**Kick-off memo: round bump-and-go robot vacuum**

We want an entry-level robot for people in small flats with mostly hard floors. They find mapping robots too dear. It drives until it meets something, then finds another way. It picks up dust, hair and crumbs and wipes up the fine dust left behind.

**Targets**
- Volume 50,000 a year. Factory cost at most €30, for a shop price of €99.
- At most 90 mm high, to pass under sofas. Rigid body at most 340 mm across. Mass at most 1.6 kg.
- Gathers dirt from a strip at least 300 mm wide, reaching past the body along skirting boards.
- Holds at least 0.25 l of loose dust before any can fall back out. Emptied without tools. Allow for 0.15 kg of dirt.
- Runs 1.15 hours on a charge at a mean draw of 11.4 W, on our 7.4 V system.
- Recharges within 4 hours from our stock adaptor: 12 V, 1 A, 5.5 × 2.1 mm plug.
- Crosses door strips and carpet edges up to 6 mm high.
- Stops at a stair edge.
- Duty: three runs a week for three years, in dry rooms at 10 to 35 °C, among dust and hair.
- Safety to IEC 60335-1 and 60335-2-2.

**Means**
We are an ordinary small-appliance maker with our own assembly lines. Between us and our suppliers we can get pressed and machined metal, castings, wire parts, plastics and rubber by all common routes, cut sheet goods, textiles, printed prototypes, electronics assembly, and catalogue motors and cells.

# The design

**What the brief asks in numbers**

I budget 1.40 kg, or 13.7 N. With the heavy parts forward, I plan for six tenths of that, 8.2 N, on the driven wheels. The battery must give 11.4 W × 1.15 h = 13.1 Wh. The hard cases are a blocked robot, a 6 mm strip, and a bin that must share 90 mm of height with a blower.

**One drive that finds its own way out**

Two side wheels, each with its own motor and gearbox, would fit easily within 340 mm. They also need bump switches and steering control. The €30 decides against them.

Instead, one motor drives a vertical shaft down into a two-wheel turret, where a mitre pair turns the axle. The body trails on two free idlers. When the wheels are blocked, the shaft's torque swings the turret until they can roll. No wire crosses the swivel.

The body rests on the turret through a felt ring, 38 mm outside and 30 inside. Its drag is about 0.3 × 8.2 N × 17 mm = 42 N mm, which steadies the heading. As the turret turns, one tyre must scrub, 20 mm from the axis. The tyres' pulls then differ by 1.13 N, which brings the need to 42 + 20 × 1.13 = 65 N mm. Wheels blocked at a grip of 0.6 take 8.2 × 0.6 × 17 = 84 N mm, so a wall still turns the turret.

**Drive torque**

A 280-size motor gives 3.2 mN m at 8,000 rpm. A worm on 24 teeth, then 12 on 36, makes 72 to 1. With 0.46 of the torque passing the worm, the wheels get 0.106 N m at 111 rpm, or 0.2 m/s on 34 mm tyres. At a grip of 0.8 they slip at 0.11 N m, so the rating matches what the floor can take.

A current limit caps the peak at 0.3 N m. A mitre tooth then carries 0.3 / 0.0059 = 51 N, so those gears are glass-filled nylon. Both shafts are 4 mm steel, thinned to 3 mm at the axle's two ends and the upright shaft's top, in plain bores. Collars and shoulders stop the pressed hubs.

**Bringing dirt to a narrow mouth**

I expect about 2 l/s from a small blower, still to be measured. A full-width roller needs another drive, and a 150 mm mouth would halve the air speed. So two side brushes, 135 mm across and 204 apart, sweep inward to a mouth with a bore about 70 mm wide. They leave 69 mm between them, which the mouth covers. Air enters at about 2 m/s, which is slow, so a soft lip 4.5 mm above the floor gathers what the brushes bring.

Each brush has a 130-size motor and a 40-to-1 worm: 0.85 mN m × 40 × 0.46 = 16 mN m, or 0.23 N at the tuft tips.

**A bin stepped over the blower**

A flat-floored bin above the blower would keep only about 0.14 l below its inlet at this height. It would need almost the full 90 mm to pass 0.25 l. I let the bin drop round the front and sides of the blower instead, which gives 0.3 l below the inlet's top.

The inlet is a chimney that narrows to 400 mm², where 2 l/s rises at 5 m/s. A silicone flap closes it when the blower stops. A pleated filter covers the outlet. The 62 mm impeller turns at 14,000 rpm, a tip speed of 45 m/s, and blows toward slots in the rear.

Two foam rings seal the bin and lift it with about 4 N. Two tongues in the bin's well hold it down, and a pull of some 5 to 7 N should free it.

**Mouldings, and what they ask of the shape**

A base stamped from 1 mm steel, 300 mm across, would weigh 0.55 kg, a third of the mass limit, and still need every boss added. At 50,000 a year moulds pay, and one moulding carries wells, cradles and bosses together.

- Base, shell and lid are ABS. The base and shell walls are 2.5 mm; inner walls are mostly 1.6.
- Gear cases and turret are acetal, so their bores serve as bearings.
- The bin is polypropylene and the mouth a soft TPE.
- Walls lean about 0.6 to 1 degree, and 3 degrees at most window edges where mould halves shut on each other.
- Seals, felts and pad cloth are die-cut. Shafts are cold-headed.

**Battery, boards and leads**

A bought pack of two 18650 cells gives 7.4 V × 2.5 Ah = 18.5 Wh. It lies left of the turret, and the main board lies ahead of it; both load the driven wheels. Charging at 1 A and 8.4 V takes 8.4 W of the adaptor's 12 W.

Three infrared sensors look down, two in front and one behind. The front pair sits 55 mm ahead of the axle, which is 0.28 s at full speed.

Leads run over the base to keyed plugs. Only plugs of the same duty and pin-out are alike. The two long leads to the rear pass through forks on the left.

**Assembly and service**

1. Idlers, felt ring and gear case go onto the base. The shaft and open turret come up from below, and the output gear is pressed on against an anvil under the shaft.
2. The axle with its wheels goes in, then the turret cap, the remaining gears, the motor and the gearbox cover.
3. Mouth, sensors, brush units, blower, main board, battery and socket panel follow.
4. The shell, with button and key board fitted, closes with five screws from below.
5. Bin, lid and pad go on last.

The user pulls off lid, bin, brushes and pad by hand.

**Check against the brief**

- Height: met, 80 mm of 90.
- Rigid body: met, 301 mm of 340, front to rear over the buffer bead.
- Mass: met on the budget, 1.40 kg of 1.6.
- Strip: met, 204 + 135 = 339 mm for the 300 asked. The tufts reach 19 mm past each side.
- Dust: met, 0.3 l for the 0.25 asked. The 0.15 kg of dirt adds 1.5 N, mostly on the idlers. Pick-up with so little air is to be tested.
- Emptying: met, no tools. The pull is to be tested.
- Wiping: to be tested. The pad is 117 mm wide, and its pile reaches the floor until it has matted by 2 mm.
- Run time: to be tested. 18.5 / 11.4 = 1.62 h when new. Cells that have faded by a fifth still give 7.4 × 2.5 × 0.8 / 11.4 = 1.30 h. A 1.8 Ah pack of the same size would give 1.17 h when new, which leaves almost nothing for ageing. Blower (7 W), brushes (2.2 W) and logic (0.3 W) leave 1.9 W for a drive rated at 4.4 W, so carpet will shorten the run.
- Recharge: 2.5 / 1 = 2.5 h plus the final taper; to be tested. At 0.8 A it would be 3.1 h before the taper, too near the 4 h.
- 6 mm strips: missed at a square edge, and to be tested at a bevelled one. A square edge asks the front wheels for a grip of about 1.2, where I count on 0.6 to 0.8, and the idlers for about 9 N of pull. The turret may also turn away instead of climbing. On a narrow strip the wheels are down again before the lip arrives, so the lip must bend by 1.5 mm. The pad's cloth edge, 3.9 mm above the floor, must give too. The brush hubs, rigid though bevelled and 5 mm up, may also catch. Grippier tyres don't cure the square edge: climbing it takes 8.2 × 13 = 107 N mm, but where dust keeps the grip at 0.6, a wall must turn the turret at 84. Will bevelled strips do for the buyer, or must I go back to two side wheels, larger and dearer? Then the wheels' size, their gearboxes, the bump switches, the steering and the cost have to be worked out; the model has none of these.
- Stair edge: driving forward, the sensors lead the wheels; other headings, stopping, and dark floors, are to be tested.
- Duty: about 540 hours and 470 charges; to be tested. Brushed motors and cell fade are the weak spots; the motors' makers must confirm the hours before release. Such cells may usually be charged at 0 to 45 °C, which covers rooms at 10 to 35 °C if the closed shell adds under 10; I have yet to measure that, and how hair winds round axle and brushes.
- Safety: to be tested. The pack has its own protection board, and the circuit has a 4 A fuse.
- Cost: not costed, so the €30 isn't shown; parts, moulds and labour must be priced before release. The single drive, plain bores, lack of encoders and narrow mouth serve it.

I won't release the model below until the buyer has answered on the strips, which may also change the drive.

design.py (build123d, millimetres) builds the pieces and their assembly, and ends with product, the parts list, where each made piece names the folder of its shop programs. Its other words: bodies: what moves as one, the first standing still; joins: how the copies of a body hold; joints: a tree, each at 0 in the pose drawn; stops: copies that meet at the end of a range; couples: gears, screws, belts and cables; rolls: how it runs on the floor; cables: drawn only; order: each copy with the way it comes from, and how far; show: about six seconds of the product at work; along: threaded on before the wire is fixed; limbs: a latch, tab or flap that bends as part of its piece; yearly: how many are made in a year; spec: the ratings, loads, sizes and flows of such a product; drives: what moves each axis; tools: tool points with their payload. Part 1 of 3:

FILE: design.py
"""Round bump-and-go robot vacuum. The button end is the front, +y; the grille faces -y."""

import math
from collections import namedtuple
from functools import cache

from build123d import *


# ---- Moulding
WALL = 2.5  # base plate and upper shell
THIN = 1.6  # ribs, inner cases and the bin
DRAFT, FINE_DRAFT, PIN_DRAFT = 1.0, 0.6, 0.55
SHUT_DRAFT = 3  # of the edges of windows in which the mould's halves shut on each other
COVE, THIN_COVE = 1.2, THIN / 2  # inside corners between walls have a radius of half the wall
PLAY, SLACK = 0.2, 0.3  # on the diameter of a plain bearing: round steel, and round another moulding
END_PLAY = 0.25  # at each face of a wheel that turns in a case
# Hubs on shafts of 4 or 3, and of 2, are this tight at the shaft's plain size. What holds them is a knurl that stands 0.1 proud
GRIP, FINE_GRIP = 0.04, 0.02

# ---- Thread-forming screws
Screw = namedtuple("Screw", "d head height pilot clear boss")
SMALL = Screw(2.2, 4.2, 1.8, 1.7, 2.5, 5.0)
USUAL = Screw(2.6, 4.9, 2.15, 2.0, 2.9, 5.8)
LARGE = Screw(2.9, 5.5, 2.4, 2.3, 3.2, 6.4)

# ---- Body
BODY_R, HEIGHT = 150, 80
BELLY, SEAM = 11, 26  # heights of the underside, and of the joint between base and shell
FLOOR = BELLY + WALL
BELLY_R, CHINE_R, CHINE_Z, BAND_R = 134, 149, 16.5, 149.6
LAP_R, LAP_H, LAP_PLAY = 148.4, 2.5, 0.8  # the base's tongue inside the shell
BEAD, BEAD_H, BEAD_ARC = 1.6, 5, 136  # buffer round the front of the base
SHOULDER_R, SHOULDER_Z, SHOULDER_ROUND = 147.4, 74.6, 6
CREST_R, CREST_Z = 136.5, 76.4
DECK_R, DECK_Z, DOME_R = 129.5, 77.5, 2050
CASE_SCREWS = [(0, 136), (136, -15), (-136, -15), (73, -117), (-73, -117)]
TOWER_Z, TOWER_D, TOWER_BORE = 60, 9.6, 6.2
WIRE_FORKS = [(-80, -12), (-80, -44)]
# Stiffening ribs of the right side, each from one end to the other
FLOOR_RIBS, FLOOR_RIB_Z = [((57, -100), (57, 17)), ((50, -55), (136, -55)), ((44, -2), (126, -2)), ((112, -84), (112, -2))], 17
DECK_RIBS, DECK_RIB_Z = [((0, 22), (150, 22)), ((70, -35), (150, -35)), ((62, 11), (62, 140)), ((70, -92), (120, -92))], 68.5

# ---- Grille: its sunk field, the pitch of its rows, and for each row where its inner and its outer slot end
GRILLE_Z, GRILLE_H, GRILLE_W, GRILLE_TOP_W, GRILLE_SINK = 49.5, 31, 105, 82, 0.5
SLOT_H, SLOT_PITCH, SLOT_START, SLOT_BAR = 1.6, 5.4, 7.5, 4
SLOT_ENDS = [(24.5, 41.5), (22.5, 37.5), (20, 34)]  # from the middle row outward

# ---- Lid
LID_R, LID_T, LID_GAP = 128, 2.2, 0.3
LID_TOP = LID_GAP + LID_T  # above the deck
BADGE_W, BADGE_H, BADGE_Y, BADGE_SINK = 80, 17.5, -77, 0.7
TAB_W, TAB_L, TAB_RISE = 25, 15, 1.4
GROOVE_DEPTH = 1.4
GROOVE_ROUND = 0.6  # of its valley: a quarter of the wall
# One arm of the V groove, from the rim to the middle: its outer edge, its valley and its inner edge.
GROOVE = [((57, 129), (53, 130), (47.5, 131)), ((49, 102), (45, 103), (40.5, 104)), ((41, 76), (37.5, 77), (33.5, 78)),
          ((29.5, 45), (26, 47.5), (22.5, 50)), ((20, 28), (16.5, 34), (14.5, 38)), ((10.5, 20.5), (8.5, 29.5), (7.5, 34)),
          ((0, 18), (0, 28), (0, 32.5))]
SOCKETS = [(x, y) for x in (-89, 89) for y in (-65, 69)]
DISH_FLOOR_D, DISH_SLOPE, DISH_Z = 12.5, 42, 71.5
PEG_W, PEG_T, PEG_POST, PEG_TIP = 10, 4.6, 4.4, 64.5
PRONG_T, PRONG_ROOT, SOCKET_END, BARB = 0.95, 73.2, 66.5, 0.4
NOTCH_Y, NOTCH_FRONT, NOTCH_R, NOTCH_Z = -121, -114, 24, 69  # finger notch under the lid's tab

# ---- Button
BUTTON_Y, BUTTON_NOSE, BUTTON_TAIL = 83, 104.5, 59.5
BUTTON_NOSE_R, BUTTON_CORNER_R, BUTTON_TAIL_R, BUTTON_SPREAD = 45, 9, 9.5, 21.5
BEZEL_T, BEZEL_Z, BEZEL_PROUD = 2.2, 65.2, 0.5
KEY_Z, BEZEL_FOOT_D = 64, 5.6  # the button board's top: the plated bezel stands over it on two feet, on grounded pads
BUTTON_TRAVEL, BUTTON_FLOAT, BUTTON_GAP = 0.25, 0.2, 0.35  # the switch's stroke, and the cap's room above and beside it
BUTTON_Z, BUTTON_FLANGE, BUTTON_LEDGE = 65.4, 1.2, 1  # the cap's foot stays clear of the board, even if its edge is pressed
BUTTON_SCREWS = [(-26, BUTTON_Y + 5), (26, BUTTON_Y + 5)]
TACT_W, TACT_BODY, TACT_H, TACT_STEM = 6, 3.5, 5, 3.5  # 6 x 6 x 5 tact switch

# ---- Bin and its well
WELL_W, WELL_L, WELL_CORNER, WELL_Y, WELL_Z, WELL_T = 138, 118, 11, -48, 22, 2
WELL_COVE = WELL_T / 2
HUMP_W, HUMP_FRONT, HUMP_Z = 95.6, -30, 47  # the well steps over the blower
SCOOP_R, SCOOPS = 30, [(1, 13.5), (-94.5, 10.5)]  # middle and depth of the front and the rear finger scoop
GRIP_W, GRIP_LIP = 30, 2.8  # in each scoop the cover's skirt is cut back to a lip that a fingertip hooks under
KEY_RIB_X, KEY_RIB_W, KEY_RIB_H = 36, 3, 4  # a rib on the bin's front keeps the cover from going on back to front
BIN_T, SKIRT_T, BIN_GAP, BIN_SINK = 1.5, 1.2, 0.6, 0.3
BIN_INSET = BIN_GAP + SKIRT_T + 0.15
CATCH_Z, CATCH_W, CATCH, SKIRT_Z = 66, 14, 0.85, 63.5
FILTER_W, FILTER_L, FILTER_H, FILTER_Z, FILTER_SQUEEZE, PLEATS = 66, 44, 10, 54, 0.5, 12
# The chimney narrows to 400 mm2, where 2 l/s rise at 5 m/s, and ends high: 0.3 l of the bin's 0.5 lie below its top
CHIMNEY_Z, THROAT_Z, THROAT_W, THROAT_L, THROAT_END = 62, 35, 50, 10, 6.5
FLAP_T, FLAP_W, FLAP_L, FLAP_PEG, FLAP_MARGIN = 0.5, 56, 19.5, 3, 4
STAKE_D, STAKE_H = 5.2, 1.5  # the head that a hot tip forms on each of the flap's pegs
FLAP_Y, FLAP_ROOT, FLAP_LIFT = 1.8, -1.2, 55  # the line of its pegs, the line that it bends about, its angle
FLAP_PEGS = [(x, FLAP_Y) for x in (-18, 0, 18)]
SEAL_T, SEAL_W, SEAL_SQUEEZE = 4, 4, 1.3  # soft polyurethane foam, 3.5 kPa: both seals lift the bin with 4 N
# Two tongues in the well's wall click over beads on the bin, and hold it on its seals with 8 N: a pull of 5 to 7 N lifts it
TONGUE_Y, TONGUE_W, TONGUE_SLIT, TONGUE_ROOT, TONGUE_END = -34, 15, 1.5, 68, 41.5  # tongue and slit are this wide at the root
NOSE_W, BEAD_W = 12, 11
NOSE_X, NOSE_Z, DETENT, DETENT_RAMP = 67.25, 43.5, 0.6, 50  # the nose's tip, how far it overlaps the bead, the slope of both

# ---- Suction mouth
MOUTH_W, MOUTH_L, MOUTH_END, MOUTH_Y = 73, 19.5, 10.5, -6
MOUTH_FRONT_Z, LIP_Z = 8.5, 4.5  # with the wheels on a sill of 8, the lip has risen to 8.4
MOUTH_TOP = WELL_Z - SEAL_T + SEAL_SQUEEZE
MOUTH_SCREWS = [(x, -24) for x in (-30, 0, 30)]

# ---- Drive turret
TURRET_Y, PIT_D, PIT_ROOF = 51, 73, 37
WHEEL_D, WHEEL_W, TRACK, RIM_D, TREADS = 34, 13, 40, 27, 30
TYRE_STRETCH = 0.025  # of its bore, on the hub
AXLE_Z, AXLE_L = WHEEL_D / 2, TRACK + WHEEL_W
TURRET_D, TURRET_W, TURRET_T, CAP_T, TROUGH_R = 39, 26.4, 1.8, 2, 9.8
TURRET_SCREWS = [(0, -14.5), (0, 14.5)]
NECK_D, NECK_TOP, SLEEVE_D, SLEEVE_FOOT, SLEEVE_TOP = 10, 43.5, 14, 35.8, 44
# The body rests on the turret through a wide felt ring. It keeps the turret upright, and its drag (0.3 x 8 N x 17 = 40 N mm)
# holds the heading at a sill and against the pad, while a wall (85 N mm or more at the shaft) still swings the turret
THRUST_D, THRUST_BORE, THRUST_T = 38, 30, 2
# At the drive's peak of 0.3 N m a mitre tooth bears 51 N, or 45 MPa
MITRE_TEETH, MITRE_MODULE, MITRE_R, MITRE_FRONT, MITRE_BACK, MITRE_HUB = 12, 1.25, 7.4, 4.3, 7.8, 11.2
# Both shafts are stepped: each hub stops on a shoulder or collar, and the knurls of the thin ends pass freely through bores of 4
SHAFT_D, STUB_D, COLLAR_D, COLLAR_T, SHAFT_L, SHAFT_POINT, HUB_D = 4, 3, 5.6, 1.2, 38, 0.3, 6.5

# ---- Gearing: worm, 24 teeth, 12 on 36, mitres: 72 to 1 for the wheels; worm on 40 teeth for a brush
MODULE, SPUR_MODULE, PRESSURE_ANGLE, BACKLASH, SHIFT, FACE = 0.5, 0.7, 20, 0.05, 0.3, 4
WORM_TEETH, PINION_TEETH, OUTPUT_TEETH, BRUSH_TEETH = 24, 12, 36, 40
WORM_PITCH_D, WORM_L, WORM_OVERHANG, WORM_THINNING, WORM_VENT = 6, 12, 4, 0.04, 1.2
LEAD = math.pi * MODULE
SPUR_CENTRES = SPUR_MODULE * (PINION_TEETH + OUTPUT_TEETH) / 2  # with all play taken up they open by 0.25: contact ratio 1.15
PIN_D, PIN_L, PIN_Z, PINION_Z = 2, 18, 41, 46.6
OUTPUT_Z, OUTPUT_HUB_L, SHAFT_FLOAT = 46.9, 7.5, 0.7  # the shaft has room to rise as the felt beds in

# ---- Brushed can motors
Motor = namedtuple("Motor", "d flats length nose_d nose_l shaft_l")
DRIVE_MOTOR = Motor(23.8, 23.8, 30.5, 6.2, 1.6, 12.5)  # 280 size
BRUSH_MOTOR = Motor(20, 15, 25, 6, 1.6, 12.5)  # 130 size
FAN_MOTOR = Motor(32, 32, 17.5, 6.4, 1.5, 9)  # 520 size, M2.5 holes 22 apart
MOTOR_SHAFT, TAIL_D, TAIL_L, LUG_SPAN, LUG_L, FAN_HOLES = 2, 8, 2, 13, 4.5, 22

# ---- Gearboxes, about the worm wheel's axis; z = 0 is the split, and the motor lies toward +x
Gearbox = namedtuple("Gearbox", "motor offset tail side below above ears split")
DRIVE_BOX = Gearbox(DRIVE_MOTOR, (WORM_PITCH_D + MODULE * WORM_TEETH) / 2, 33, 16, 14, 5.6, [(-37, 0), (2, -20), (3, 20)], 54)
BRUSH_BOX = Gearbox(BRUSH_MOTOR, (WORM_PITCH_D + MODULE * BRUSH_TEETH) / 2, 13.5, 13.5, 6.5, 5.7, [(-17.5, -14), (24, 2.5), (30, -28.5)], 23.5)
MOTOR_EAR = (33, 8.4)  # a fourth screw draws the drive's halves round the motor
EAR_D, EAR_T, SPIGOT_D, SPIGOT_H = 8, 2, 4.8, 0.9

# ---- Side brushes
BRUSH_X, BRUSH_Y, SWEEP_D, TUFTS = 102, 45, 135, 6
BRUSH_TURNS = (9, 0)
CONE_D, CONE_TIP_D, CONE_Z = 62, 29, 8.2
CONE_SEAT_D, CONE_SEAT_Z, FELT_Z = 25, 10, 12.2  # the hub turns in a recess of the cone's tip
BRUSH_HUB_D, BRUSH_HUB_Z, BRUSH_HUB_H, BRUSH_RECESS_D, BRUSH_RECESS, BRUSH_BEVEL = 23, 5, 4.4, 11, 2, 2.4
TUFT_HOLE, TUFT_ROOT, TUFT_Z, TUFT_DROOP, TUFT_FAN, BRISTLE_D = 2.5, 6.5, 7.65, 12, 11, 0.45
TUFT_PACK = 0.25  # a tuft is this much fatter than its hole
SPINDLE_D, SPINDLE_BORE, POST_W, POST_T, POST_SPLIT, POST_ROOT = 7, 3.6, 4.8, 4, 2.8, FELT_Z
FELT_D, FELT_T = 15, 2

# ---- Blower
FAN_Y, IMPELLER_D, BLADES, BLADE_T, INLET_D = -75, 62, 15, 1.2, 32
FAN_FACE_Z, IMPELLER_Z, IMPELLER_CROWN, IMPELLER_TOP = 32, 31.3, 36.2, 42.2
SPIRAL_R, SPIRAL_STEP, DUCT_X, DUCT_L, SPIRAL_Z = 36.5, 2.5, -14, 45, 24
FAN_TOP = HUMP_Z + 0.2 - SEAL_T + SEAL_SQUEEZE
FAN_SCREWS = [(-33.5, 32), (31, 32), (31, -27), (-7.5, -41)]
SEAT_Z, SEAT_TOP, SEAT_SCREW_R, SEAT_SCREW_TURN, LUG_TURN = 21, 33.5, 22.5, 45, 225
SPOKES, SPOKE_RISE = 6, 2

# ---- Idlers
IDLER_X, IDLER_Y, IDLER_D, IDLER_W = 85, -78, 25, 13.5
POCKET_W, POCKET_L, POCKET_CROWN, IDLER_PIN_D, IDLER_PIN_L = 17, 31, 1.8, 3, 30
CLIP_X, CLIP_W, NOTCH_END = 13, 4, 16  # tapered arms that snap round the pin, their width at the root, and the end of their notch
CLIP_T, CLIP_BARB, CLIP_ROOF = 0.95, 0.5, 18  # square barbs hold an idler with 8 N or more

# ---- Pad
PAD_W, PAD_L, PAD_Y, BINDING = 117, 56, -85, 3
TAPES_T, FLEECE_T = 3.1, 3  # hook and loop as mated, and the backing: what is firm ends 5 above the floor
TAPE_T = TAPES_T / 2
PAD_T = 5  # shag pile that stands 7 deep, as it lies over under 1 N: it wipes until it has matted by 2
PAD_Z = BELLY - TAPES_T - FLEECE_T - PAD_T

# ---- Cliff sensors
SENSOR_X, SENSOR_Y, SENSOR_TURN, REAR_SENSOR_Y = 80, 106, 37, -135
FUNNEL_W, FUNNEL_L, WINDOW_W, WINDOW_L, WINDOW_Z = 35, 19, 24, 9, 15.5
SENSOR_Z, SENSOR_BOARD_W, SENSOR_BOARD_L, EYE_X = 23, 55, 13, 4.5
SENSOR_SCREWS = [(-23.5, 0), (23.5, 0)]
PANE_W, PANE_L, PANE_T, PANE_LEDGE = 10, 6.6, 0.5, 0.6  # dark panes that pass only infrared
PANES = [(-5.7, 0), (5.7, 0)]

# ---- Battery: a sleeved pack of two 18650 cells with its protection board
PACK_W, PACK_H, PACK_L, PACK_X, PACK_Y, PACK_Z = 38, 19, 70, -64.5, 54, 23.7
STRAP_W, STRAP_SPAN, STRAP_Y, PACK_PLAY, PACK_END_PLAY = 16, 49, 70, 0.6, 1.2
CUSHION_W, CUSHION_T, CUSHION_SQUEEZE = 22, 3, 1  # foam under the strap presses the pack into its saddles
STRAP_ROOF = PACK_H / 2 + CUSHION_T - CUSHION_SQUEEZE

# ---- Socket panel in the right side
PANEL_TURN, PANEL_R, PANEL_T, PANEL_W, PANEL_FOOT = 8, 143, 2, 48, 21
FRAME_W, FRAME_H, FRAME_Z = 44, 22, 39.7
PANEL_TOP = FRAME_Z + FRAME_H / 2 + 2
PANEL_FORKS = [(PANEL_R - 1, y) for y in (-PANEL_W / 3, PANEL_W / 3)]
ROCKER_Y, JACK_Y, JACK_D = -8.5, 12, 8

# ---- Boards
BOARD_T, BOARD_HOLE, BOARD_CORNER = 1.6, 3, 2
MAIN_W, MAIN_L, MAIN_Y, MAIN_Z = 110, 37, 110.5, 36
MAIN_SCREWS = [(x, y) for x in (-39, 39) for y in (-13.5, 13.5)]
MAIN_REST = (0, -8)
BUTTON_BOARD_W, BUTTON_BOARD_L = 62, 42
BUTTON_BOARD_SCREWS = [(x, y - BUTTON_Y) for x, y in BUTTON_SCREWS]
LEAD_PITCH = 3.6
BUTTON_LEAD = (-20, -16)  # middle of the five pads that the lead is soldered to
SENSOR_LEAD = (16.5, 0)  # middle of the three pads, which lie along y
Series = namedtuple("Series", "name pitch ends depth socket height amps")
XH, PH, ZH = Series("XH", 2.5, 4.9, 5.75, 7, 9.8, 3), Series("PH", 2, 3.9, 4.5, 6, 8, 2), Series("ZH", 1.5, 3, 3.5, 4.5, 5.6, 1)  # JST plugs
# Only plugs of like duty and like pin-out are alike: the two brushes', and the three sensors'. Every other lead fits one socket alone.
CONNECTOR_KINDS = {"Two-way connector": (XH, 2), "Three-way connector": (XH, 3), "Four-way connector": (XH, 4),
                   "Drive connector": (PH, 2), "Sensor connector": (PH, 3), "Button connector": (PH, 5), "Brush connector": (ZH, 2)}
# Each plug of the main board: its kind, its place and its turn.
PLUGS = {"rear cliff": ("Sensor connector", -50.5, 11, 90), "left cliff": ("Sensor connector", -50.5, 1, 90),
         "blower": ("Two-way connector", -50.5, -10.5, 90), "left brush": ("Brush connector", -29.5, -14, 0),
         "right brush": ("Brush connector", -20, -14, 0), "button": ("Button connector", -8, -14, 0),
         "drive": ("Drive connector", 5, -14, 0), "battery": ("Three-way connector", 19, -14, 0),
         "panel": ("Four-way connector", 50.5, -6, 90), "right cliff": ("Sensor connector", 50.5, 9, 90)}

# ---- Places
TURRET_AT = Location((0, TURRET_Y, AXLE_Z))
DRIVE_AT = Location((SPUR_CENTRES, TURRET_Y, DRIVE_BOX.split))
BRUSH_AXES = [(-BRUSH_X, BRUSH_Y), (BRUSH_X, BRUSH_Y)]
BRUSH_BOXES = [Location((x, y, BRUSH_BOX.split), (0, 0, -90)) for x, y in BRUSH_AXES]
FAN_AT = Location((0, FAN_Y, 0))
IDLERS = [Location((x, IDLER_Y, 0)) for x in (-IDLER_X, IDLER_X)]
SENSORS = [Location((-SENSOR_X, SENSOR_Y, 0), (0, 0, SENSOR_TURN)), Location((SENSOR_X, SENSOR_Y, 0), (0, 0, -SENSOR_TURN)),
           Location((0, REAR_SENSOR_Y, 0), (0, 0, 180))]
PANEL_AT = Rot(0, 0, PANEL_TURN)
MAIN_AT = Location((0, MAIN_Y, MAIN_Z))
PACK_AT = Location((PACK_X, PACK_Y, PACK_Z), (0, 0, 90))  # its lead's end is at the front
STRAP_SCREWS = [(PACK_X + side * STRAP_SPAN / 2, STRAP_Y) for side in (-1, 1)]
CENTRE = [(0, 0)]


# ================================================================ Sketches and features that pieces share

def lean(height, angle=DRAFT):
    """How far a drafted wall moves in over its height."""
    return abs(height) * math.tan(math.radians(angle))


def polar(r, angle):
    return r * math.cos(math.radians(angle)), r * math.sin(math.radians(angle))


def spot(place, *point):
    """A point given in a piece's own coordinates, as it lies in the product."""
    return tuple((place * Pos(*point)).position)


def spots(place, points):
    return [spot(place, x, y, 0)[:2] for x, y in points]


def oblong(w, h, r=0.0, at=CENTRE):
    with BuildSketch() as plan:
        with Locations(*at):
            RectangleRounded(w, h, r) if r else Rectangle(w, h)
    return plan.sketch


def disc(d, at=CENTRE):
    with BuildSketch() as plan:
        with Locations(*at):
            Circle(d / 2)
    return plan.sketch


def rib_plan(ribs):
    """Ribs that run along x or y, with their mirror images."""
    with BuildSketch() as plan:
        for (x0, y0), (x1, y1) in ribs:
            with Locations(*[(s * (x0 + x1) / 2, (y0 + y1) / 2) for s in (-1, 1)]):
                Rectangle(x1 - x0 + THIN, y1 - y0 + THIN)
    return plan.sketch


def polygon(points, plane=Plane.XY):
    """A corner (u, v, r) is rounded."""
    with BuildSketch(plane) as plan:
        Polygon(*[p[:2] for p in points], align=None)
        for u, v, r in (p for p in points if len(p) == 3):
            fillet(plan.vertices().sort_by_distance((u, v, 0))[0], r)
    return plan.sketch


def turned(points, arc=360):
    """A body of revolution about z through points (r, z)."""
    with BuildPart() as body:
        revolve(polygon(points, Plane.XZ), Axis.Z, arc)
    return body.part


def prism(plan, z0, z1, draft=DRAFT, mode=Mode.ADD):
    """Extrudes the plan from z0 to z1, narrowing on the way."""
    faces = [f if (f.normal_at().Z > 0) == (z1 > z0) else -f for f in plan.moved(Pos(0, 0, z0)).faces()]
    return extrude(faces, abs(z1 - z0), taper=draft, mode=mode)


def pocket(plan, z0, z1, draft=DRAFT):
    prism(plan, z0, z1, draft, Mode.SUBTRACT)


def edges_at(body, z):
    """The edges that lie level at the height z."""
    return ShapeList(e for e in body.edges() if all(abs((e @ k).Z - z) < 0.001 for k in (0, 0.3, 0.7, 1)))


def tub(plan, z0, z1, r, draft=DRAFT):
    """The plan from z0 to z1, narrowing on the way, with its edge at z1 rounded."""
    with BuildPart() as body:
        prism(plan, z0, z1, draft)
        fillet(edges_at(body, z1), r)
    return body.part


def posts(places, d, root, tip, draft=FINE_DRAFT, mode=Mode.ADD):
    """Round posts that are d across at their tips."""
    radii = d / 2 + lean(tip - root, draft), d / 2
    with Locations(*[(x, y, (root + tip) / 2) for x, y in places]):
        if draft:
            Cone(*(radii if tip > root else radii[::-1]), abs(tip - root), mode=mode)
        else:
            Cylinder(d / 2, abs(tip - root), mode=mode)


def holes(places, d, mouth, end, draft=0.0):
    posts(places, d, mouth, end, draft, Mode.SUBTRACT)


def lead_in(places, d, z, way, size=0.3):
    """Chamfers the mouths at z of holes that run up (way = 1) or down (-1)."""
    holes(places, d, z, z + way * size, 45)


def pilots(places, screw, mouth, end):
    """Drafted holes for thread-forming screws, with their nominal size halfway down."""
    holes(places, screw.pilot - lean(end - mouth, PIN_DRAFT), mouth, end, PIN_DRAFT)


def bosses(places, screw, root, tip, end):
    """Screw bosses, cored from their tips to the height end."""
    posts(places, screw.boss, root, tip)
    pilots(places, screw, tip, end)


def barrel(d, x0, x1, y=0.0, z=0.0, mode=Mode.ADD):
    """A cylinder along x."""
    with Locations(((x0 + x1) / 2, y, z)):
        Cylinder(d / 2, abs(x1 - x0), rotation=(0, 90, 0), mode=mode)


def trough(d, x0, x1, depth, y=0.0, z=0.0):
    """Half a cylinder along x, above z or below it, with drafted ends; depth may flatten it."""
    with BuildPart() as body:
        barrel(d, x0 - 1, x1 + 1, y, z)
        prism(oblong(x1 - x0, d + 2, at=[((x0 + x1) / 2, y)]), z, z + depth, mode=Mode.INTERSECT)
    return body.part


def deck_z(r, lift=0.0):
    """Height of the deck's dome, or of a face that lies lift above it."""
    return DECK_Z - DOME_R + math.sqrt((DOME_R + lift) ** 2 - r ** 2)


@cache
def dome(lift):
    """All that lies under the deck's dome, raised by lift."""
    with BuildPart() as body:
        with Locations((0, 0, DECK_Z - DOME_R)):
            Sphere(DOME_R + lift, rotation=(0, 90, 0))
        prism(oblong(2 * BODY_R, 2 * BODY_R), 0, HEIGHT + 5, 0, Mode.INTERSECT)
    return body.part


def under_dome(plan, z, lift, draft=DRAFT):
    """The plan raised from z to the dome."""
    with BuildPart() as body:
        prism(plan, z, HEIGHT + 2, draft)
        add(dome(lift), mode=Mode.INTERSECT)
    return body.part


@cache
def v_groove(lift, reach):
    """The wedge that runs round the button's island, its edges in the dome at lift, out to the radius reach."""
    rows = GROOVE + [[(-x, y) for x, y in row] for row in GROOVE[-2::-1]]
    steps = [0.0]
    for a, b in zip(rows, rows[1:]):
        steps.append(steps[-1] + math.dist(a[1], b[1]))
    curves = [Edge.make_spline([(*row[k], deck_z(math.hypot(*row[k]), lift) - sink) for row in rows], parameters=steps)
              for k, sink in enumerate((0, GROOVE_DEPTH, 0))]
    sections = []
    for k in range(31):
        outer, valley, inner = (Vector(c.geom_adaptor().Value(steps[-1] * k / 30)) for c in curves)
        wedge = Face(Wire.make_polygon([valley + (outer - valley) * 1.5, valley, valley + (inner - valley) * 1.5]))
        sections.append(wedge.fillet_2d(GROOVE_ROUND, wedge.vertices().sort_by_distance(valley)[:1]))
    with BuildPart() as body:
        loft(sections)
        posts(CENTRE, 2 * reach, HEIGHT + 2, SEAM, 0, Mode.INTERSECT)
    return body.part


def button_plan(grow=0.0):
    """The bezel's shield shape."""
    apex = BUTTON_TAIL + BUTTON_TAIL_R - (BUTTON_TAIL_R + grow) / math.sin(math.radians(BUTTON_SPREAD))
    wide = lean(BODY_R - apex, BUTTON_SPREAD)
    with BuildSketch() as plan:
        Polygon((0, apex), (wide, BODY_R), (-wide, BODY_R), align=None)
        with Locations((0, BUTTON_NOSE - BUTTON_NOSE_R)):
            Circle(BUTTON_NOSE_R + grow, mode=Mode.INTERSECT)
        fillet(plan.vertices().group_by(Axis.Y)[-1], BUTTON_CORNER_R + grow)
        fillet(plan.vertices().sort_by(Axis.Y)[0], BUTTON_TAIL_R + grow)
    return plan.sketch


def barrel_plan(width, length, ends, corner, grow):
    """A barrel shape about the mouth's middle."""
    x, end, bulge = width / 2 + grow, ends / 2 + grow, length / 2 + grow
    with BuildSketch() as plan:
        with BuildLine():
            for s in (-1, 1):
                ThreePointArc((-x, MOUTH_Y + s * end), (0, MOUTH_Y + s * bulge), (x, MOUTH_Y + s * end))
                Line((s * x, MOUTH_Y - end), (s * x, MOUTH_Y + end))
        make_face()
        fillet(plan.vertices(), corner + grow)
    return plan.sketch


def mouth_plan(grow=0.0):
    return barrel_plan(MOUTH_W, MOUTH_L, MOUTH_END, 4, grow)


def throat_plan(grow=0.0):
    return barrel_plan(THROAT_W, THROAT_L, THROAT_END, 2.3, grow)


def mouth_taper(grow, z0, z1, mode=Mode.ADD):
    """The mouth's shape from z0 to z1, narrowing on the way."""
    loft([mouth_plan(grow).moved(Pos(0, 0, z0)), mouth_plan(grow - lean(z1 - z0, FINE_DRAFT)).moved(Pos(0, 0, z1))], ruled=True, mode=mode)


def spiral_plan(grow=0.0, longer=0.0):
    """The blower's spiral with its outlet duct, about the impeller's axis."""
    small, large, tongue = SPIRAL_R + grow, SPIRAL_R + 2 * SPIRAL_STEP + grow, DUCT_X + grow
    start, front = (tongue, SPIRAL_STEP - math.sqrt(small ** 2 - tongue ** 2)), (0, SPIRAL_STEP + small)
    with BuildSketch() as plan:
        with BuildLine():
            ThreePointArc(start, (small, SPIRAL_STEP), front)
            RadiusArc(front, (-large, -SPIRAL_STEP), -large)
            Polyline((-large, -SPIRAL_STEP), (-large, -DUCT_L - longer), (tongue, -DUCT_L - longer), start)
        make_face()
    return plan.sketch


def spiral(grow, z0, z1, longer=0.0, draft=DRAFT, mode=Mode.ADD):
    """The spiral from z0 to z1, narrowing on the way."""
    narrower = lean(z1 - z0, draft)
    loft([spiral_plan(grow, longer).moved(Pos(0, 0, z0)), spiral_plan(grow - narrower, longer - narrower).moved(Pos(0, 0, z1))],
         ruled=True, mode=mode)


def well_plan(grow=0.0):
    return oblong(WELL_W + 2 * grow, WELL_L + 2 * grow, WELL_CORNER + grow, [(0, WELL_Y)])


def well_window(grow=0.0):
    """The opening in the well's floor that clears the mouth and its screws."""
    return oblong(MOUTH_W + 10 + 2 * grow, 36 + 2 * grow, 5 + grow, [(0, MOUTH_Y - 4)])


def hump(grow, top, r=0.0):
    """The step in the well's floor, open to the rear; r rounds its upper edge."""
    with BuildPart() as body:
        prism(oblong(HUMP_W + 2 * grow, WELL_L + 2 * grow, 9 + grow, [(0, HUMP_FRONT - WELL_L / 2)]), WELL_Z - 3, top)
        if r:
            fillet(edges_at(body, top), r)
    return body.part


def seat_screws():
    return [polar(SEAT_SCREW_R, SEAT_SCREW_TURN + 120 * k) for k in range(3)]


# ================================================================ Base plate

def base_profile(inset=0.0):
    """From the axis along the belly and up to the seam."""
    return [(0, BELLY + inset), (BELLY_R - inset / 6, BELLY + inset, 25 - inset),
            (CHINE_R - inset, CHINE_Z + inset * 0.7, 5 - inset), (BAND_R - inset, SEAM)]


def base_room():
    """All that lies above the middle of the base's wall."""
    return turned(base_profile(WALL / 2) + [(BODY_R - 6, HEIGHT), (0, HEIGHT)])


def turret_pit():
    """The turret's well with the sleeve that it swivels in: what is added, and what is cut."""
    r, roof = PIT_D / 2, PIT_ROOF + WALL
    top = r - lean(PIT_ROOF - BELLY, 1.5)
    with BuildPart() as solid:
        foot = r + WALL + 1.5 * COVE
        add(turned([(0, BELLY + 1), (foot, BELLY + 1), (foot, FLOOR), (r + WALL, FLOOR, COVE), (top + WALL, roof, 3), (0, roof)]))
        posts(CENTRE, SLEEVE_D, roof, SLEEVE_TOP)
    with BuildPart() as room:
        ring, sleeve = THRUST_BORE / 2 - 0.2, SLEEVE_D / 2  # a low ring locates the felt
        add(turned([(0, BELLY - 1), (r + 1.8, BELLY - 1), (r, BELLY + 0.8, 2), (top, PIT_ROOF, 1),
                    (ring, PIT_ROOF), (ring - 0.2, SLEEVE_FOOT + 0.2), (ring - 1.2, SLEEVE_FOOT + 0.2), (ring - 1.4, PIT_ROOF),
                    (sleeve, PIT_ROOF), (sleeve - 0.2, SLEEVE_FOOT), (0, SLEEVE_FOOT)]))
        posts(CENTRE, NECK_D + SLACK - 0.15, SLEEVE_FOOT, SLEEVE_TOP)
        posts(CENTRE, NECK_D + SLACK, SLEEVE_FOOT, SLEEVE_FOOT + 0.5, 45)
    return solid.part, room.part


def crowned(width, d, sides=(1,)):
    """Half the plan of an idler's pocket, whose ends follow the roller's crown; with both sides, all of it."""
    x, edge = width / 2, d / 2 - POCKET_CROWN
    with BuildSketch() as plan:
        for s in sides:
            with BuildLine():
                ThreePointArc((-x, s * edge), (0, s * d / 2), (x, s * edge))
                Polyline((x, s * edge), (x, 0), (-x, 0), (-x, s * edge))
            make_face()
    return plan.sketch


def hood(width, d):
    """A crowned vault over an idler's axis, with drafted sides."""
    with BuildPart() as vault:
        revolve(crowned(width, d), Axis.X, 180)
        prism(oblong(width, d + 2), 0, d, mode=Mode.INTERSECT)
    return vault.part.moved(Pos(0, 0, IDLER_D / 2))


def clip_wedges(length, z0, z1):
    """The taper that an idler's clips share with the windows above them, from z0 to z1."""
    low, high = (CLIP_W / 2 + lean(1, SHUT_DRAFT) * (z - CLIP_ROOF) for z in (z0, z1))
    with BuildPart() as wedges:
        for x in (-CLIP_X, CLIP_X):
            extrude(polygon([(x - low, z0), (x + low, z0), (x + high, z1), (x - high, z1)], Plane.XZ), length / 2, both=True)
    return wedges.part


def idler_hood():
    """The hood over an idler, with a notch and two barbed arms for each end of its pin: added, cut, and the arms."""
    axle, sides, end = IDLER_D / 2, [(-CLIP_X, 0), (CLIP_X, 0)], NOTCH_END
    inner, tip = IDLER_PIN_D / 2 + 0.03, BELLY - 1
    with BuildPart() as solid:
        add(hood(POCKET_W + 4, POCKET_L + 4))
        prism(oblong(2 * (end + THIN), 11.5, 1), BELLY + 1, CLIP_ROOF + THIN)
    with BuildPart() as room:
        add(hood(POCKET_W, POCKET_L))
        prism(crowned(POCKET_W, POCKET_L, (-1, 1)), axle, tip, 0)
        barrel(2 * inner, -CLIP_X, CLIP_X, z=axle)
        prism(oblong(2 * CLIP_X, 2 * inner), axle, tip, 0)
        prism(oblong(2 * (end - CLIP_X), 8.4, at=sides), tip, CLIP_ROOF, FINE_DRAFT)
        add(clip_wedges(2 * inner, CLIP_ROOF, CLIP_ROOF + THIN))
    with BuildPart() as arms:
        for s in (-1, 1):
            arm = [(inner, CLIP_ROOF), (inner, axle - 1.15), (inner - CLIP_BARB, axle - 1.15), (inner - CLIP_BARB, axle - 1.45),
                   (inner + 0.2, tip), (inner + CLIP_T, tip), (inner + CLIP_T + 0.1, CLIP_ROOF)]
            for x, _ in sides:
                extrude(polygon([(s * y, z) for y, z in arm], Plane.YZ.offset(x)), CLIP_W / 2, both=True)
        add(clip_wedges(POCKET_L, tip, CLIP_ROOF), mode=Mode.INTERSECT)
    return solid.part, room.part, arms.part


def sensor_funnel():
    """The funnel under a cliff sensor: what is added, and what is cut."""
    with BuildPart() as solid:
        loft([oblong(FUNNEL_W + 5, FUNNEL_L + 5, 7).moved(Pos(0, 0, BELLY + 1)),
              oblong(WINDOW_W + 7, WINDOW_L + 7, 3).moved(Pos(0, 0, WINDOW_Z + 2))], ruled=True)
    with BuildPart() as room:
        loft([oblong(FUNNEL_W + 2, FUNNEL_L + 2, 6).moved(Pos(0, 0, BELLY - 1)),
              oblong(WINDOW_W + 3, WINDOW_L + 3, 2).moved(Pos(0, 0, WINDOW_Z))], ruled=True)
        prism(oblong(WINDOW_W, WINDOW_L, 1), WINDOW_Z, WINDOW_Z + 3, 0)
    return solid.part, room.part


def pack_shape(grow, length, z=0.0):
    """The pack's section, lying along x."""
    with BuildPart() as body:
        with BuildSketch(Plane.YZ):
            with Locations((0, z)):
                SlotOverall(PACK_W + 2 * grow, PACK_H + 2 * grow)
        extrude(amount=length / 2, both=True)
    return body.part


def pack_cradle():
    """Saddles and end stops for the pack, about its middle."""
    root, stop = BELLY + 0.5 - PACK_Z, (PACK_L + PACK_END_PLAY + THIN) / 2
    with BuildPart() as cradle:
        prism(oblong(THIN, PACK_W + 4, at=[(x, 0) for x in (-PACK_L / 3, PACK_L / 3)]), root, -3, FINE_DRAFT)
        add(pack_shape(PACK_PLAY / 2, PACK_L, PACK_PLAY / 2), mode=Mode.SUBTRACT)
        prism(oblong(THIN, PACK_W - 14, at=[(-stop, 0), (stop, 0)]), root, -3, FINE_DRAFT)
    return cradle.part


def blower_wall():
    """The low spiral wall, with a tongue that enters the blower's cover."""
    with BuildPart() as wall:
        spiral(2.4, FLOOR - 1, SPIRAL_Z)
        spiral(0.95, SPIRAL_Z, SPIRAL_Z + 1.5, longer=-1)
        spiral(0, SPIRAL_Z + 1.5, FLOOR - 1, longer=3, mode=Mode.SUBTRACT)
    return wall.part


def gearbox_bosses(box, places, root):
    """Bosses with spigots, on which a gearbox's ears are located."""
    ears = [p for place in places for p in spots(place, box.ears)]
    posts(ears, USUAL.boss + 0.8, root, box.split - EAR_T)
    posts(ears, SPIGOT_D, box.split - EAR_T, box.split - EAR_T + SPIGOT_H)
    pilots(ears, USUAL, box.split, root + 2.4)


@cache
def make_base_plate():
    root, inner = FLOOR - 1, BAND_R - WALL
    with BuildPart() as base:
        add(turned(base_profile() + [(LAP_R, SEAM), (LAP_R - 0.1, SEAM + LAP_H), (inner + 0.1, SEAM + LAP_H)] + base_profile(WALL)[::-1]))
        with Locations(Rot(0, 0, 90 - BEAD_ARC / 2)):
            add(turned([(CHINE_R - 1, SEAM - BEAD_H - 1), (BAND_R + BEAD - 0.2, SEAM - BEAD_H + 0.5, 1), (BAND_R + BEAD, SEAM),
                        (CHINE_R - 0.2, SEAM)], BEAD_ARC))

        with Locations(FAN_AT):
            add(blower_wall())
        fillet(base.edges(Select.NEW).sort_by(Axis.Y)[2:], COVE)  # its root, but for the duct's two ends

        # What reaches the sloping rim: screw towers, ribs, sensor mounds and the slotted ribs of the socket panel.
        mound, funnel = sensor_funnel()
        sensor_screws = [p for place in SENSORS for p in spots(place, SENSOR_SCREWS)]
        with BuildPart(mode=Mode.PRIVATE) as rim:
            posts(CASE_SCREWS, TOWER_D, root, TOWER_Z + 1.5)
            for x, y in CASE_SCREWS:
                prism(oblong(12, THIN, at=[(math.hypot(x, y) + 8, 0)]).rotate(Axis.Z, math.degrees(math.atan2(y, x))), root, SEAM - 1, FINE_DRAFT)
            prism(rib_plan(FLOOR_RIBS), root, FLOOR_RIB_Z, FINE_DRAFT)
            with Locations(*SENSORS):
                add(mound)
            posts(sensor_screws, USUAL.boss, root, SENSOR_Z - THIN)
            prism(oblong(16, THIN, at=PANEL_FORKS).moved(PANEL_AT), root, SEAM - 0.5, FINE_DRAFT)
            pocket(oblong(PANEL_T + SLACK, PANEL_W, at=[(PANEL_R - PANEL_T / 2, 0)]).moved(PANEL_AT), SEAM, PANEL_FOOT, 0)
            add(base_room(), mode=Mode.INTERSECT)
        add(rim.part)
        holes(CASE_SCREWS, TOWER_BORE, BELLY - 1, TOWER_Z - 2, FINE_DRAFT)
        holes(CASE_SCREWS, LARGE.clear, TOWER_Z - 2, TOWER_Z)
        holes(CASE_SCREWS, LARGE.boss + 0.2, TOWER_Z + 1.5, TOWER_Z, 10)
        pilots(sensor_screws, USUAL, SENSOR_Z, FLOOR + 0.5)
        with Locations(*SENSORS):
            add(funnel, mode=Mode.SUBTRACT)

        # Turret well, brush cones, idler hoods and the opening for the mouth.
        pit, pit_room = turret_pit()
        with Locations((0, TURRET_Y)):
            add(pit)
            add(pit_room, mode=Mode.SUBTRACT)
        tip, foot = CONE_TIP_D / 2, CONE_D / 2
        with BuildPart(mode=Mode.PRIVATE) as cones:
            with Locations(*BRUSH_AXES):
                add(turned([(0, CONE_Z), (tip, CONE_Z), (foot - 0.8, BELLY - 0.8, 1), (foot, BELLY), (foot + 1, CHINE_Z), (0, CHINE_Z)]))
            add(base_room(), mode=Mode.SUBTRACT)
        add(cones.part)
        with Locations(*BRUSH_AXES):
            add(turned([(0, FELT_Z), (tip - 0.5, FELT_Z), (tip + 0.7, CONE_Z + WALL + 0.2), (foot - WALL, FLOOR - 0.8), (foot - 1.5, CHINE_Z + 1),
                        (0, CHINE_Z + 1)]), mode=Mode.SUBTRACT)
        holes(BRUSH_AXES, CONE_SEAT_D, CONE_Z, CONE_SEAT_Z, 10)
        holes(BRUSH_AXES, SPINDLE_D + 0.8, CONE_Z, FLOOR)
        vault, hood_room, arms = idler_hood()
        with Locations(*IDLERS):
            add(vault)
        fillet(base.edges(Select.NEW), COVE)
        with Locations(*IDLERS):
            add(hood_room, mode=Mode.SUBTRACT)
            add(arms)
        mouth_taper(2.2, root, MOUTH_TOP - THIN)  # a collar carries the mouth's flange, and with it the seal
        fillet(base.edges(Select.NEW), THIN_COVE)
        mouth_taper(0.35, MOUTH_TOP, BELLY - 1, Mode.SUBTRACT)

        # Walls, cradles and bosses inside
        with BuildPart(mode=Mode.PRIVATE) as inside:
            bosses(spots(FAN_AT, seat_screws()), USUAL, root, SEAT_Z, FLOOR)
            bosses(STRAP_SCREWS, USUAL, root - 1, PACK_Z, FLOOR)
            bosses(spots(MAIN_AT, MAIN_SCREWS), USUAL, root, MAIN_Z, FLOOR + 1.5)
            posts(spots(MAIN_AT, [MAIN_REST]), 3, root, MAIN_Z)
            posts(MOUTH_SCREWS, SMALL.boss, root, MOUTH_TOP - THIN)
            gearbox_bosses(DRIVE_BOX, [DRIVE_AT], PIT_ROOF + 1)
            gearbox_bosses(BRUSH_BOX, BRUSH_BOXES, BELLY + 0.3)
            prism(oblong(11, THIN, at=WIRE_FORKS), root, SEAM, FINE_DRAFT)
            pocket(oblong(6, 2 * THIN, at=WIRE_FORKS), SEAM, FLOOR + 3)
            bosses(spots(FAN_AT, FAN_SCREWS), USUAL, root, SPIRAL_Z, FLOOR)
            with Locations(PACK_AT):
                add(pack_cradle())
        add(inside.part)
        pilots(MOUTH_SCREWS, SMALL, MOUTH_TOP, FLOOR - 1.3)
    return base.part


# ================================================================ Upper shell, lid and button

@cache
def shell_skin(inset=0.0, bottom=SEAM):
    """The shell's outer body, or the one that lies inset within it."""
    foot = (BODY_R - inset + (SEAM - bottom) * (BODY_R - SHOULDER_R) / (SHOULDER_Z - SEAM), bottom)
    shoulder = (SHOULDER_R - inset * 0.95, SHOULDER_Z - inset * 0.85, SHOULDER_ROUND - inset)
    crest = (CREST_R + inset * 0.1, CREST_Z - inset, 4 - inset)
    dip = (2 * DECK_R - CREST_R + inset * 0.1, 2 * deck_z(DECK_R) - CREST_Z - inset)  # the rim's inner slope runs on under the deck
    with BuildPart() as body:
        add(turned([(0, dip[1]), dip, crest, shoulder, foot, (0, bottom)]))
        add(under_dome(disc(2 * DECK_R + 6), TOWER_Z, -inset, 0))
    return body.part


def bowl(y, z, r, grow):
    """The foot of a ball of radius r whose lowest point is at (0, y, z)."""
    top = HEIGHT - 1
    with BuildPart() as body:
        with BuildSketch(Plane.XZ):
            with BuildLine():
                rim = math.sqrt((r + grow) ** 2 - (z + r - top) ** 2)
                RadiusArc((0, z - grow), (rim, top), -r - grow)
                Polyline((rim, top), (0, top), (0, z - grow))
            make_face()
        revolve(axis=Axis.Z)
    return body.part.moved(Pos(0, y, 0) * Rot(0, 0, 90))


def finger_hollows(grow=0.0):
    """The scoops before and behind the bin, and the notch under the lid's tab."""
    with BuildPart() as notch:
        add(bowl(NOTCH_Y, NOTCH_Z, NOTCH_R, grow))
        split(bisect_by=Plane((0, NOTCH_FRONT + grow, NOTCH_Z), z_dir=(0, -1, 0.1)))
    return [bowl(y, deck_z(y) - depth, SCOOP_R, grow) for y, depth in SCOOPS] + [notch.part]


def grille():
    """The sunk field with its dimples, and the slots, as tools that point in from the rear."""
    rear = Plane.XZ.offset(BODY_R + 1)
    tip, top, half = GRILLE_W / 2, GRILLE_TOP_W / 2, GRILLE_H / 2
    rows = [(GRILLE_Z + k * SLOT_PITCH, *SLOT_ENDS[abs(k)]) for k in range(-2, 3)]
    with BuildPart() as field:
        corners = [(tip, 0), (top, half), (-top, half), (-tip, 0), (-top, -half), (top, -half)]
        extrude(polygon([(x, GRILLE_Z + z, 2) for x, z in corners], rear), 20, dir=(0, 1, 0))
        add(shell_skin(GRILLE_SINK), mode=Mode.SUBTRACT)
    with BuildPart() as dimples:
        with BuildSketch(rear):
            with Locations(*[(s * x, z) for z, _, end in rows for x in (3, end + SLOT_BAR) for s in (-1, 1)]):
                Circle(1)
        extrude(amount=-20)
        add(shell_skin(2 * GRILLE_SINK), mode=Mode.SUBTRACT)
    with BuildPart() as slots:
        with BuildSketch(rear):
            for z, first, second in rows:
                for a, b in ((SLOT_START, first), (first + SLOT_BAR, second)):
                    with Locations(((a + b) / 2, z), (-(a + b) / 2, z)):
                        SlotOverall(b - a, SLOT_H)
        extrude(amount=-14)
    return field.part, dimples.part, slots.part


def panel_frame(grow=0.0):
    """Outline of the socket panel's frame in (y, z); its sides lean, so that the shell slips over it."""
    low, high, half = FRAME_Z - FRAME_H / 2, FRAME_Z + FRAME_H / 2 + grow, FRAME_W / 2 + grow
    top = half - lean(FRAME_H, 2)
    return [(-half, low - grow), (half, low - grow), (top, high, 3 + grow), (-top, high, 3 + grow)]


def panel_notch():
    corners = panel_frame(0.25)
    corners[:2] = [(y + math.copysign(lean(4, 2), y), z - 4) for y, z in corners[:2]]
    with BuildPart() as notch:
        extrude(polygon(corners, Plane.YZ.offset(PANEL_R - 1)), 10, dir=(1, 0, 0))
    return notch.part.moved(PANEL_AT)

def tongue_slots(end=TONGUE_END):
    """The slot under each tapered tongue of the well, and the slits beside it. The slot's inner side runs up to the nose's tip."""
    foot, deep = WELL_Z - WELL_T - 1, 4
    places = [(s * (NOSE_X + lean(TONGUE_ROOT - NOSE_Z, SHUT_DRAFT) + deep / 2), TONGUE_Y) for s in (-1, 1)]
    spread = 2 * lean(TONGUE_ROOT - foot, SHUT_DRAFT)
    with BuildPart() as slots:
        prism(oblong(deep + spread, TONGUE_W + 2 * TONGUE_SLIT + spread, at=places), foot, TONGUE_ROOT, SHUT_DRAFT)
        pocket(oblong(3 * deep, TONGUE_W, at=places), TONGUE_ROOT, end, SHUT_DRAFT)
    return slots.part


def ramp_z(x):
    """Height of the slope on which a tongue's nose and the bin's bead meet."""
    return NOSE_Z - lean(1, DETENT_RAMP) * (x - NOSE_X)


def side_ramps(profile, y, width):
    """A profile (x, z) on both sides."""
    for s in (-1, 1):
        extrude(polygon([(s * x, z) for x, z in profile], Plane.XZ.offset(-y)), width / 2, both=True)


@cache
def make_upper_shell():
    with BuildPart() as shell:
        add(shell_skin())
        add(shell_skin(WALL, SEAM - 1), mode=Mode.SUBTRACT)
        holes(CENTRE, 2 * LAP_R + LAP_PLAY, SEAM, SEAM + LAP_H + SLACK, 2)

        # What hangs under the deck: first the well, rounded at its root and its foot.
        with BuildPart(mode=Mode.PRIVATE) as casing:
            add(tub(well_plan(WELL_T), HEIGHT, WELL_Z - WELL_T, WELL_COVE + WELL_T))
            add(dome(-WALL / 2), mode=Mode.INTERSECT)
        add(casing.part)
        fillet(shell.edges(Select.NEW), WELL_COVE)
        with BuildPart(mode=Mode.PRIVATE) as under:
            for hollow in finger_hollows(WELL_T):
                add(hollow)
            add(v_groove(-WALL, DECK_R - 1))
            prism(rib_plan(DECK_RIBS), HEIGHT, DECK_RIB_Z, FINE_DRAFT)
            # Two forks take the socket panel's upper edge
            prism(oblong(16, 2, at=PANEL_FORKS).moved(PANEL_AT), HEIGHT, PANEL_TOP - 4, FINE_DRAFT)
            pocket(oblong(PANEL_T + 1.2, PANEL_W, at=[(PANEL_R - PANEL_T / 2, 0)]).moved(PANEL_AT), PANEL_TOP - 4, PANEL_TOP + 0.4, 6)
            add(shell_skin(WALL / 2, BELLY), mode=Mode.INTERSECT)
        add(under.part)
        socket_root = deck_z(math.hypot(*SOCKETS[0]), -WALL / 2)
        posts(SOCKETS, DISH_FLOOR_D + 2, socket_root, DISH_Z - 2, DISH_SLOPE)
        prism(oblong(PEG_W + 3.2, PEG_T + 3.2, 3.2, SOCKETS), DISH_Z, SOCKET_END)
        posts(CASE_SCREWS, LARGE.boss, CREST_Z - WALL + 0.3, TOWER_Z)
        posts(BUTTON_SCREWS, USUAL.boss, deck_z(math.hypot(*BUTTON_SCREWS[0]), -WALL / 2), BEZEL_Z + THIN)

        # The bin's well, stepped over the blower, with openings for the mouth and the blower's inlet.
        with BuildPart(mode=Mode.PRIVATE) as well:
            prism(well_plan(), HEIGHT, WELL_Z)
            add(hump(0, HUMP_Z, WELL_COVE + WELL_T), mode=Mode.SUBTRACT)
            fillet(well.edges(Select.NEW) + edges_at(well, WELL_Z), WELL_COVE)
        add(well.part, mode=Mode.SUBTRACT)
        with BuildPart(mode=Mode.PRIVATE) as tunnel:
            add(hump(-WELL_T, HUMP_Z - WELL_T, WELL_COVE))
            prism(well_plan(WELL_T + 1), HEIGHT, BELLY, mode=Mode.INTERSECT)
        add(tunnel.part, mode=Mode.SUBTRACT)
        holes([(0, FAN_Y)], INLET_D + 18, HUMP_Z, HUMP_Z - WELL_T)
        pocket(well_window(), WELL_Z, WELL_Z - WELL_T, 0)
        add(tongue_slots(), mode=Mode.SUBTRACT)
        back = NOSE_X + 1.5
        side_ramps([(back, ramp_z(back)), (NOSE_X, NOSE_Z), (NOSE_X, NOSE_Z + 0.5), (back, NOSE_Z + 3.5)], TONGUE_Y, NOSE_W)

        # The deck: finger hollows, V groove, the lid's sockets and the opening for the bezel.
        for hollow in finger_hollows():
            add(hollow, mode=Mode.SUBTRACT)
        add(v_groove(0, LID_R + 0.3), mode=Mode.SUBTRACT)
        holes(SOCKETS, DISH_FLOOR_D, DECK_Z, DISH_Z, DISH_SLOPE)
        pocket(oblong(PEG_W, PEG_T + 0.5, 0.5, SOCKETS), DISH_Z, PEG_TIP, 0)
        pocket(button_plan(0.25), HEIGHT, BEZEL_Z + 4, 0)
        pilots(CASE_SCREWS, LARGE, TOWER_Z, TOWER_Z + 13)
        pilots(BUTTON_SCREWS, USUAL, BEZEL_Z, KEY_Z + 9.2)

        # The wall: the grille at the rear, and a notch for the socket panel.
        for tool in grille():
            add(tool, mode=Mode.SUBTRACT)
        add(panel_notch(), mode=Mode.SUBTRACT)
    return shell.part


@cache
def make_lid():
    edge, top = deck_z(LID_R, LID_GAP), deck_z(LID_R, LID_TOP)
    with BuildPart() as lid:
        add(under_dome(disc(2 * LID_R + 6), TOWER_Z, LID_TOP, 0))
        add(dome(LID_GAP), mode=Mode.SUBTRACT)
        add(v_groove(LID_GAP, BODY_R))
        add(v_groove(LID_TOP, BODY_R), mode=Mode.SUBTRACT)
        # The finger tab, with its arrowhead.
        foot, crown = oblong(TAB_W + 3, 2 * TAB_L + 3, 7, [(0, -LID_R)]), oblong(TAB_W - 9, 2 * TAB_L - 6, 2.5, [(0, -LID_R)])
        loft([foot.moved(Pos(0, 0, top - 0.4)), crown.moved(Pos(0, 0, top + TAB_RISE))], ruled=True)
        prism(polygon([(-3, 5 - LID_R), (3, 5 - LID_R), (0, 10.5 - LID_R)]), top + TAB_RISE, top + TAB_RISE + 0.3, 0)
        add(turned([(0, SEAM), (LID_R - 1, SEAM), (LID_R, edge), (LID_R - 0.25, HEIGHT + 1), (0, HEIGHT + 1)]), mode=Mode.INTERSECT)
        with BuildPart(mode=Mode.PRIVATE) as badge:
            with BuildSketch(Plane.XY.offset(edge)):
                with Locations((0, BADGE_Y)):
                    SlotOverall(BADGE_W, BADGE_H)
            extrude(amount=HEIGHT - edge)
            add(dome(LID_TOP - BADGE_SINK), mode=Mode.SUBTRACT)
        add(badge.part, mode=Mode.SUBTRACT)
        pocket(button_plan(0.3), HEIGHT + 1, edge, 0)
        # Split pegs: a post whose shoulders stand on the socket's floor, between two prongs. The outer prong is barbed.
        for x, y in SOCKETS:
            root, out = deck_z(math.hypot(x, y), LID_GAP + LID_T / 2), math.copysign(1, x)
            prism(oblong(PEG_POST, PEG_T, 0.8, [(x, y)]), root, PEG_TIP + 0.8, FINE_DRAFT)
            prism(oblong(PEG_POST - 0.4, PEG_T - 0.4, 0.6, [(x, y)]), PEG_TIP + 0.8, PEG_TIP, 30)
            prism(oblong(1.4, PEG_T + 3, at=[(x, y)]), root, DISH_Z)
            face, tip = PEG_W / 2 - 0.15, PEG_W / 2 + BARB
            back = [(face - PRONG_T + 0.1, PEG_TIP), (face - PRONG_T, root)]
            plain = [(face + 0.1, root), (face, PEG_TIP + 1), (face - 0.2, PEG_TIP)]
            barbed = [(tip + 0.1, root), (tip + 0.05, PRONG_ROOT), (face, PRONG_ROOT - 0.8), (face, SOCKET_END + 0.2),
                      (tip, SOCKET_END - 0.6), (tip, SOCKET_END - 0.8), (face - 0.1, PEG_TIP)]
            for s, prong in ((out, barbed), (-out, plain)):
                extrude(polygon([(x + s * u, z) for u, z in prong + back], Plane.XZ.offset(-y)), PEG_T / 2 - 0.3, both=True)
    return lid.part


@cache
def make_bezel():
    step = BUTTON_Z + BUTTON_FLANGE + BUTTON_FLOAT
    with BuildPart() as bezel:
        add(under_dome(button_plan(0.2), BEZEL_Z, LID_TOP + BEZEL_PROUD))
        prism(oblong(2 * BUTTON_SCREWS[1][0] + EAR_D, EAR_D, EAR_D / 2 - 0.2, [(0, BUTTON_SCREWS[1][1])]), BEZEL_Z, BEZEL_Z + THIN)
        pocket(button_plan(0.2 - BEZEL_T), BEZEL_Z, HEIGHT + 2)
        fillet(bezel.faces().filter_by(GeomType.SPHERE).edges(), 0.8)
        pocket(button_plan(-BUTTON_LEDGE), BEZEL_Z, step, 0)
        posts(BUTTON_SCREWS, BEZEL_FOOT_D, BEZEL_Z, KEY_Z, 3)
        holes(BUTTON_SCREWS, USUAL.clear, KEY_Z, BEZEL_Z + THIN)
    return bezel.part


@cache
def make_button_cap():
    foot, top, side = BUTTON_Z, LID_TOP + 0.2, 0.2 - BEZEL_T - BUTTON_GAP
    with BuildPart() as cap:
        add(under_dome(button_plan(side), foot, top))
        prism(button_plan(-BUTTON_LEDGE - BUTTON_GAP), foot, foot + BUTTON_FLANGE, 0)
        with BuildPart(mode=Mode.SUBTRACT) as hollow:
            add(under_dome(button_plan(side - THIN), foot, top - THIN))
            fillet(hollow.faces().filter_by(GeomType.SPHERE).edges(), THIN_COVE)
        # A ribbed stem presses the switch
        root, tip = deck_z(BUTTON_Y, top - THIN / 2), KEY_Z + TACT_H
        posts([(0, BUTTON_Y)], 3, root, tip)
        for w, h in ((12, 1.2), (1.2, 12)):
            prism(oblong(w, h, at=[(0, BUTTON_Y)]), root, tip + 0.6, FINE_DRAFT)
    return cap.part


@cache
def make_socket_panel():
    """Its outer face looks toward +x."""
    face = Plane.YZ.offset(PANEL_R)
    with BuildPart() as panel:
        extrude(polygon(panel_frame(), face), 8, dir=(1, 0, 0), taper=FINE_DRAFT)
        add(shell_skin(), mode=Mode.INTERSECT)
        extrude(-polygon(panel_frame(-THIN), face.offset(7)).face(), 7, taper=FINE_DRAFT, mode=Mode.SUBTRACT)
        plate = [(-PANEL_W / 2, PANEL_FOOT, 1), (PANEL_W / 2, PANEL_FOOT, 1), (PANEL_W / 2, PANEL_TOP, 2), (-PANEL_W / 2, PANEL_TOP, 2)]
        root = panel.faces().sort_by(Axis.X)[0].edges()
        extrude(polygon(plate, face), PANEL_T, dir=(-1, 0, 0))
        fillet(root, THIN_COVE)
        with BuildSketch(face):
            with Locations((ROCKER_Y, FRAME_Z)):
                Rectangle(19.2, 12.9)  # cut-out for a 21 x 15 rocker switch
            with Locations((JACK_Y, FRAME_Z)):
                Circle(JACK_D / 2 + 0.1)
        extrude(amount=-PANEL_T, mode=Mode.SUBTRACT)
    return panel.part


# ================================================================ Air path: mouth, bin, blower

def mouth_ramp():
    """The cut by which the rim slopes down to a lip at the rear, which gathers what the brushes bring."""
    front, rear = MOUTH_Y + MOUTH_L / 2, MOUTH_Y - MOUTH_L / 2
    ramp = [(front + 1, MOUTH_FRONT_Z), (MOUTH_Y, MOUTH_FRONT_Z, 5), (rear + 3, LIP_Z), (front + 1, LIP_Z)]
    with BuildPart() as cut:
        extrude(polygon(ramp, Plane.YZ), MOUTH_W, both=True)
    return cut.part


@cache
def make_suction_mouth():
    flange = MOUTH_TOP - THIN
    with BuildPart() as mouth:
        prism(mouth_plan(0.1), flange, LIP_Z, FINE_DRAFT)
        add(mouth_ramp(), mode=Mode.SUBTRACT)
        prism(mouth_plan(3.2), MOUTH_TOP, flange, 0)
        prism(oblong(2 * MOUTH_SCREWS[-1][0] + 7, 16, 3, [(0, MOUTH_SCREWS[0][1] + 4.5)]), MOUTH_TOP, flange, 0)
        pocket(mouth_plan(0.1 - THIN), MOUTH_TOP, LIP_Z - 1, FINE_DRAFT)
        holes(MOUTH_SCREWS, SMALL.clear, MOUTH_TOP, flange)
    return mouth.part


@cache
def make_mouth_seal():
    with BuildPart() as seal:
        prism(mouth_plan(SEAL_W - THIN), 0, SEAL_T, 0)
        pocket(mouth_plan(-THIN), 0, SEAL_T, 0)
    return seal.part


@cache
def make_blower_seal():
    with BuildPart() as seal:
        posts(CENTRE, INLET_D + 4 + 2 * SEAL_W, 0, SEAL_T, 0)
        holes(CENTRE, INLET_D + 4, 0, SEAL_T)
    return seal.part


def bin_room():
    """What the bin's walls enclose."""
    with BuildPart() as room:
        prism(well_plan(-BIN_INSET - BIN_T + lean(HEIGHT - CATCH_Z)), HEIGHT, WELL_Z + BIN_T)
        add(hump(BIN_GAP + BIN_T, HUMP_Z + 0.2 + BIN_T), mode=Mode.SUBTRACT)
    return room.part


def chimney(grow, foot):
    """A funnel from the mouth's bore to the throat, and the duct above it."""
    levels = [(mouth_plan(grow - 0.2 - BIN_T), foot), (throat_plan(grow), THROAT_Z),
              (throat_plan(grow - lean(CHIMNEY_Z - THROAT_Z, FINE_DRAFT)), CHIMNEY_Z)]
    with BuildPart() as duct:
        loft([plan.moved(Pos(0, 0, z)) for plan, z in levels], ruled=True)
    return duct.part
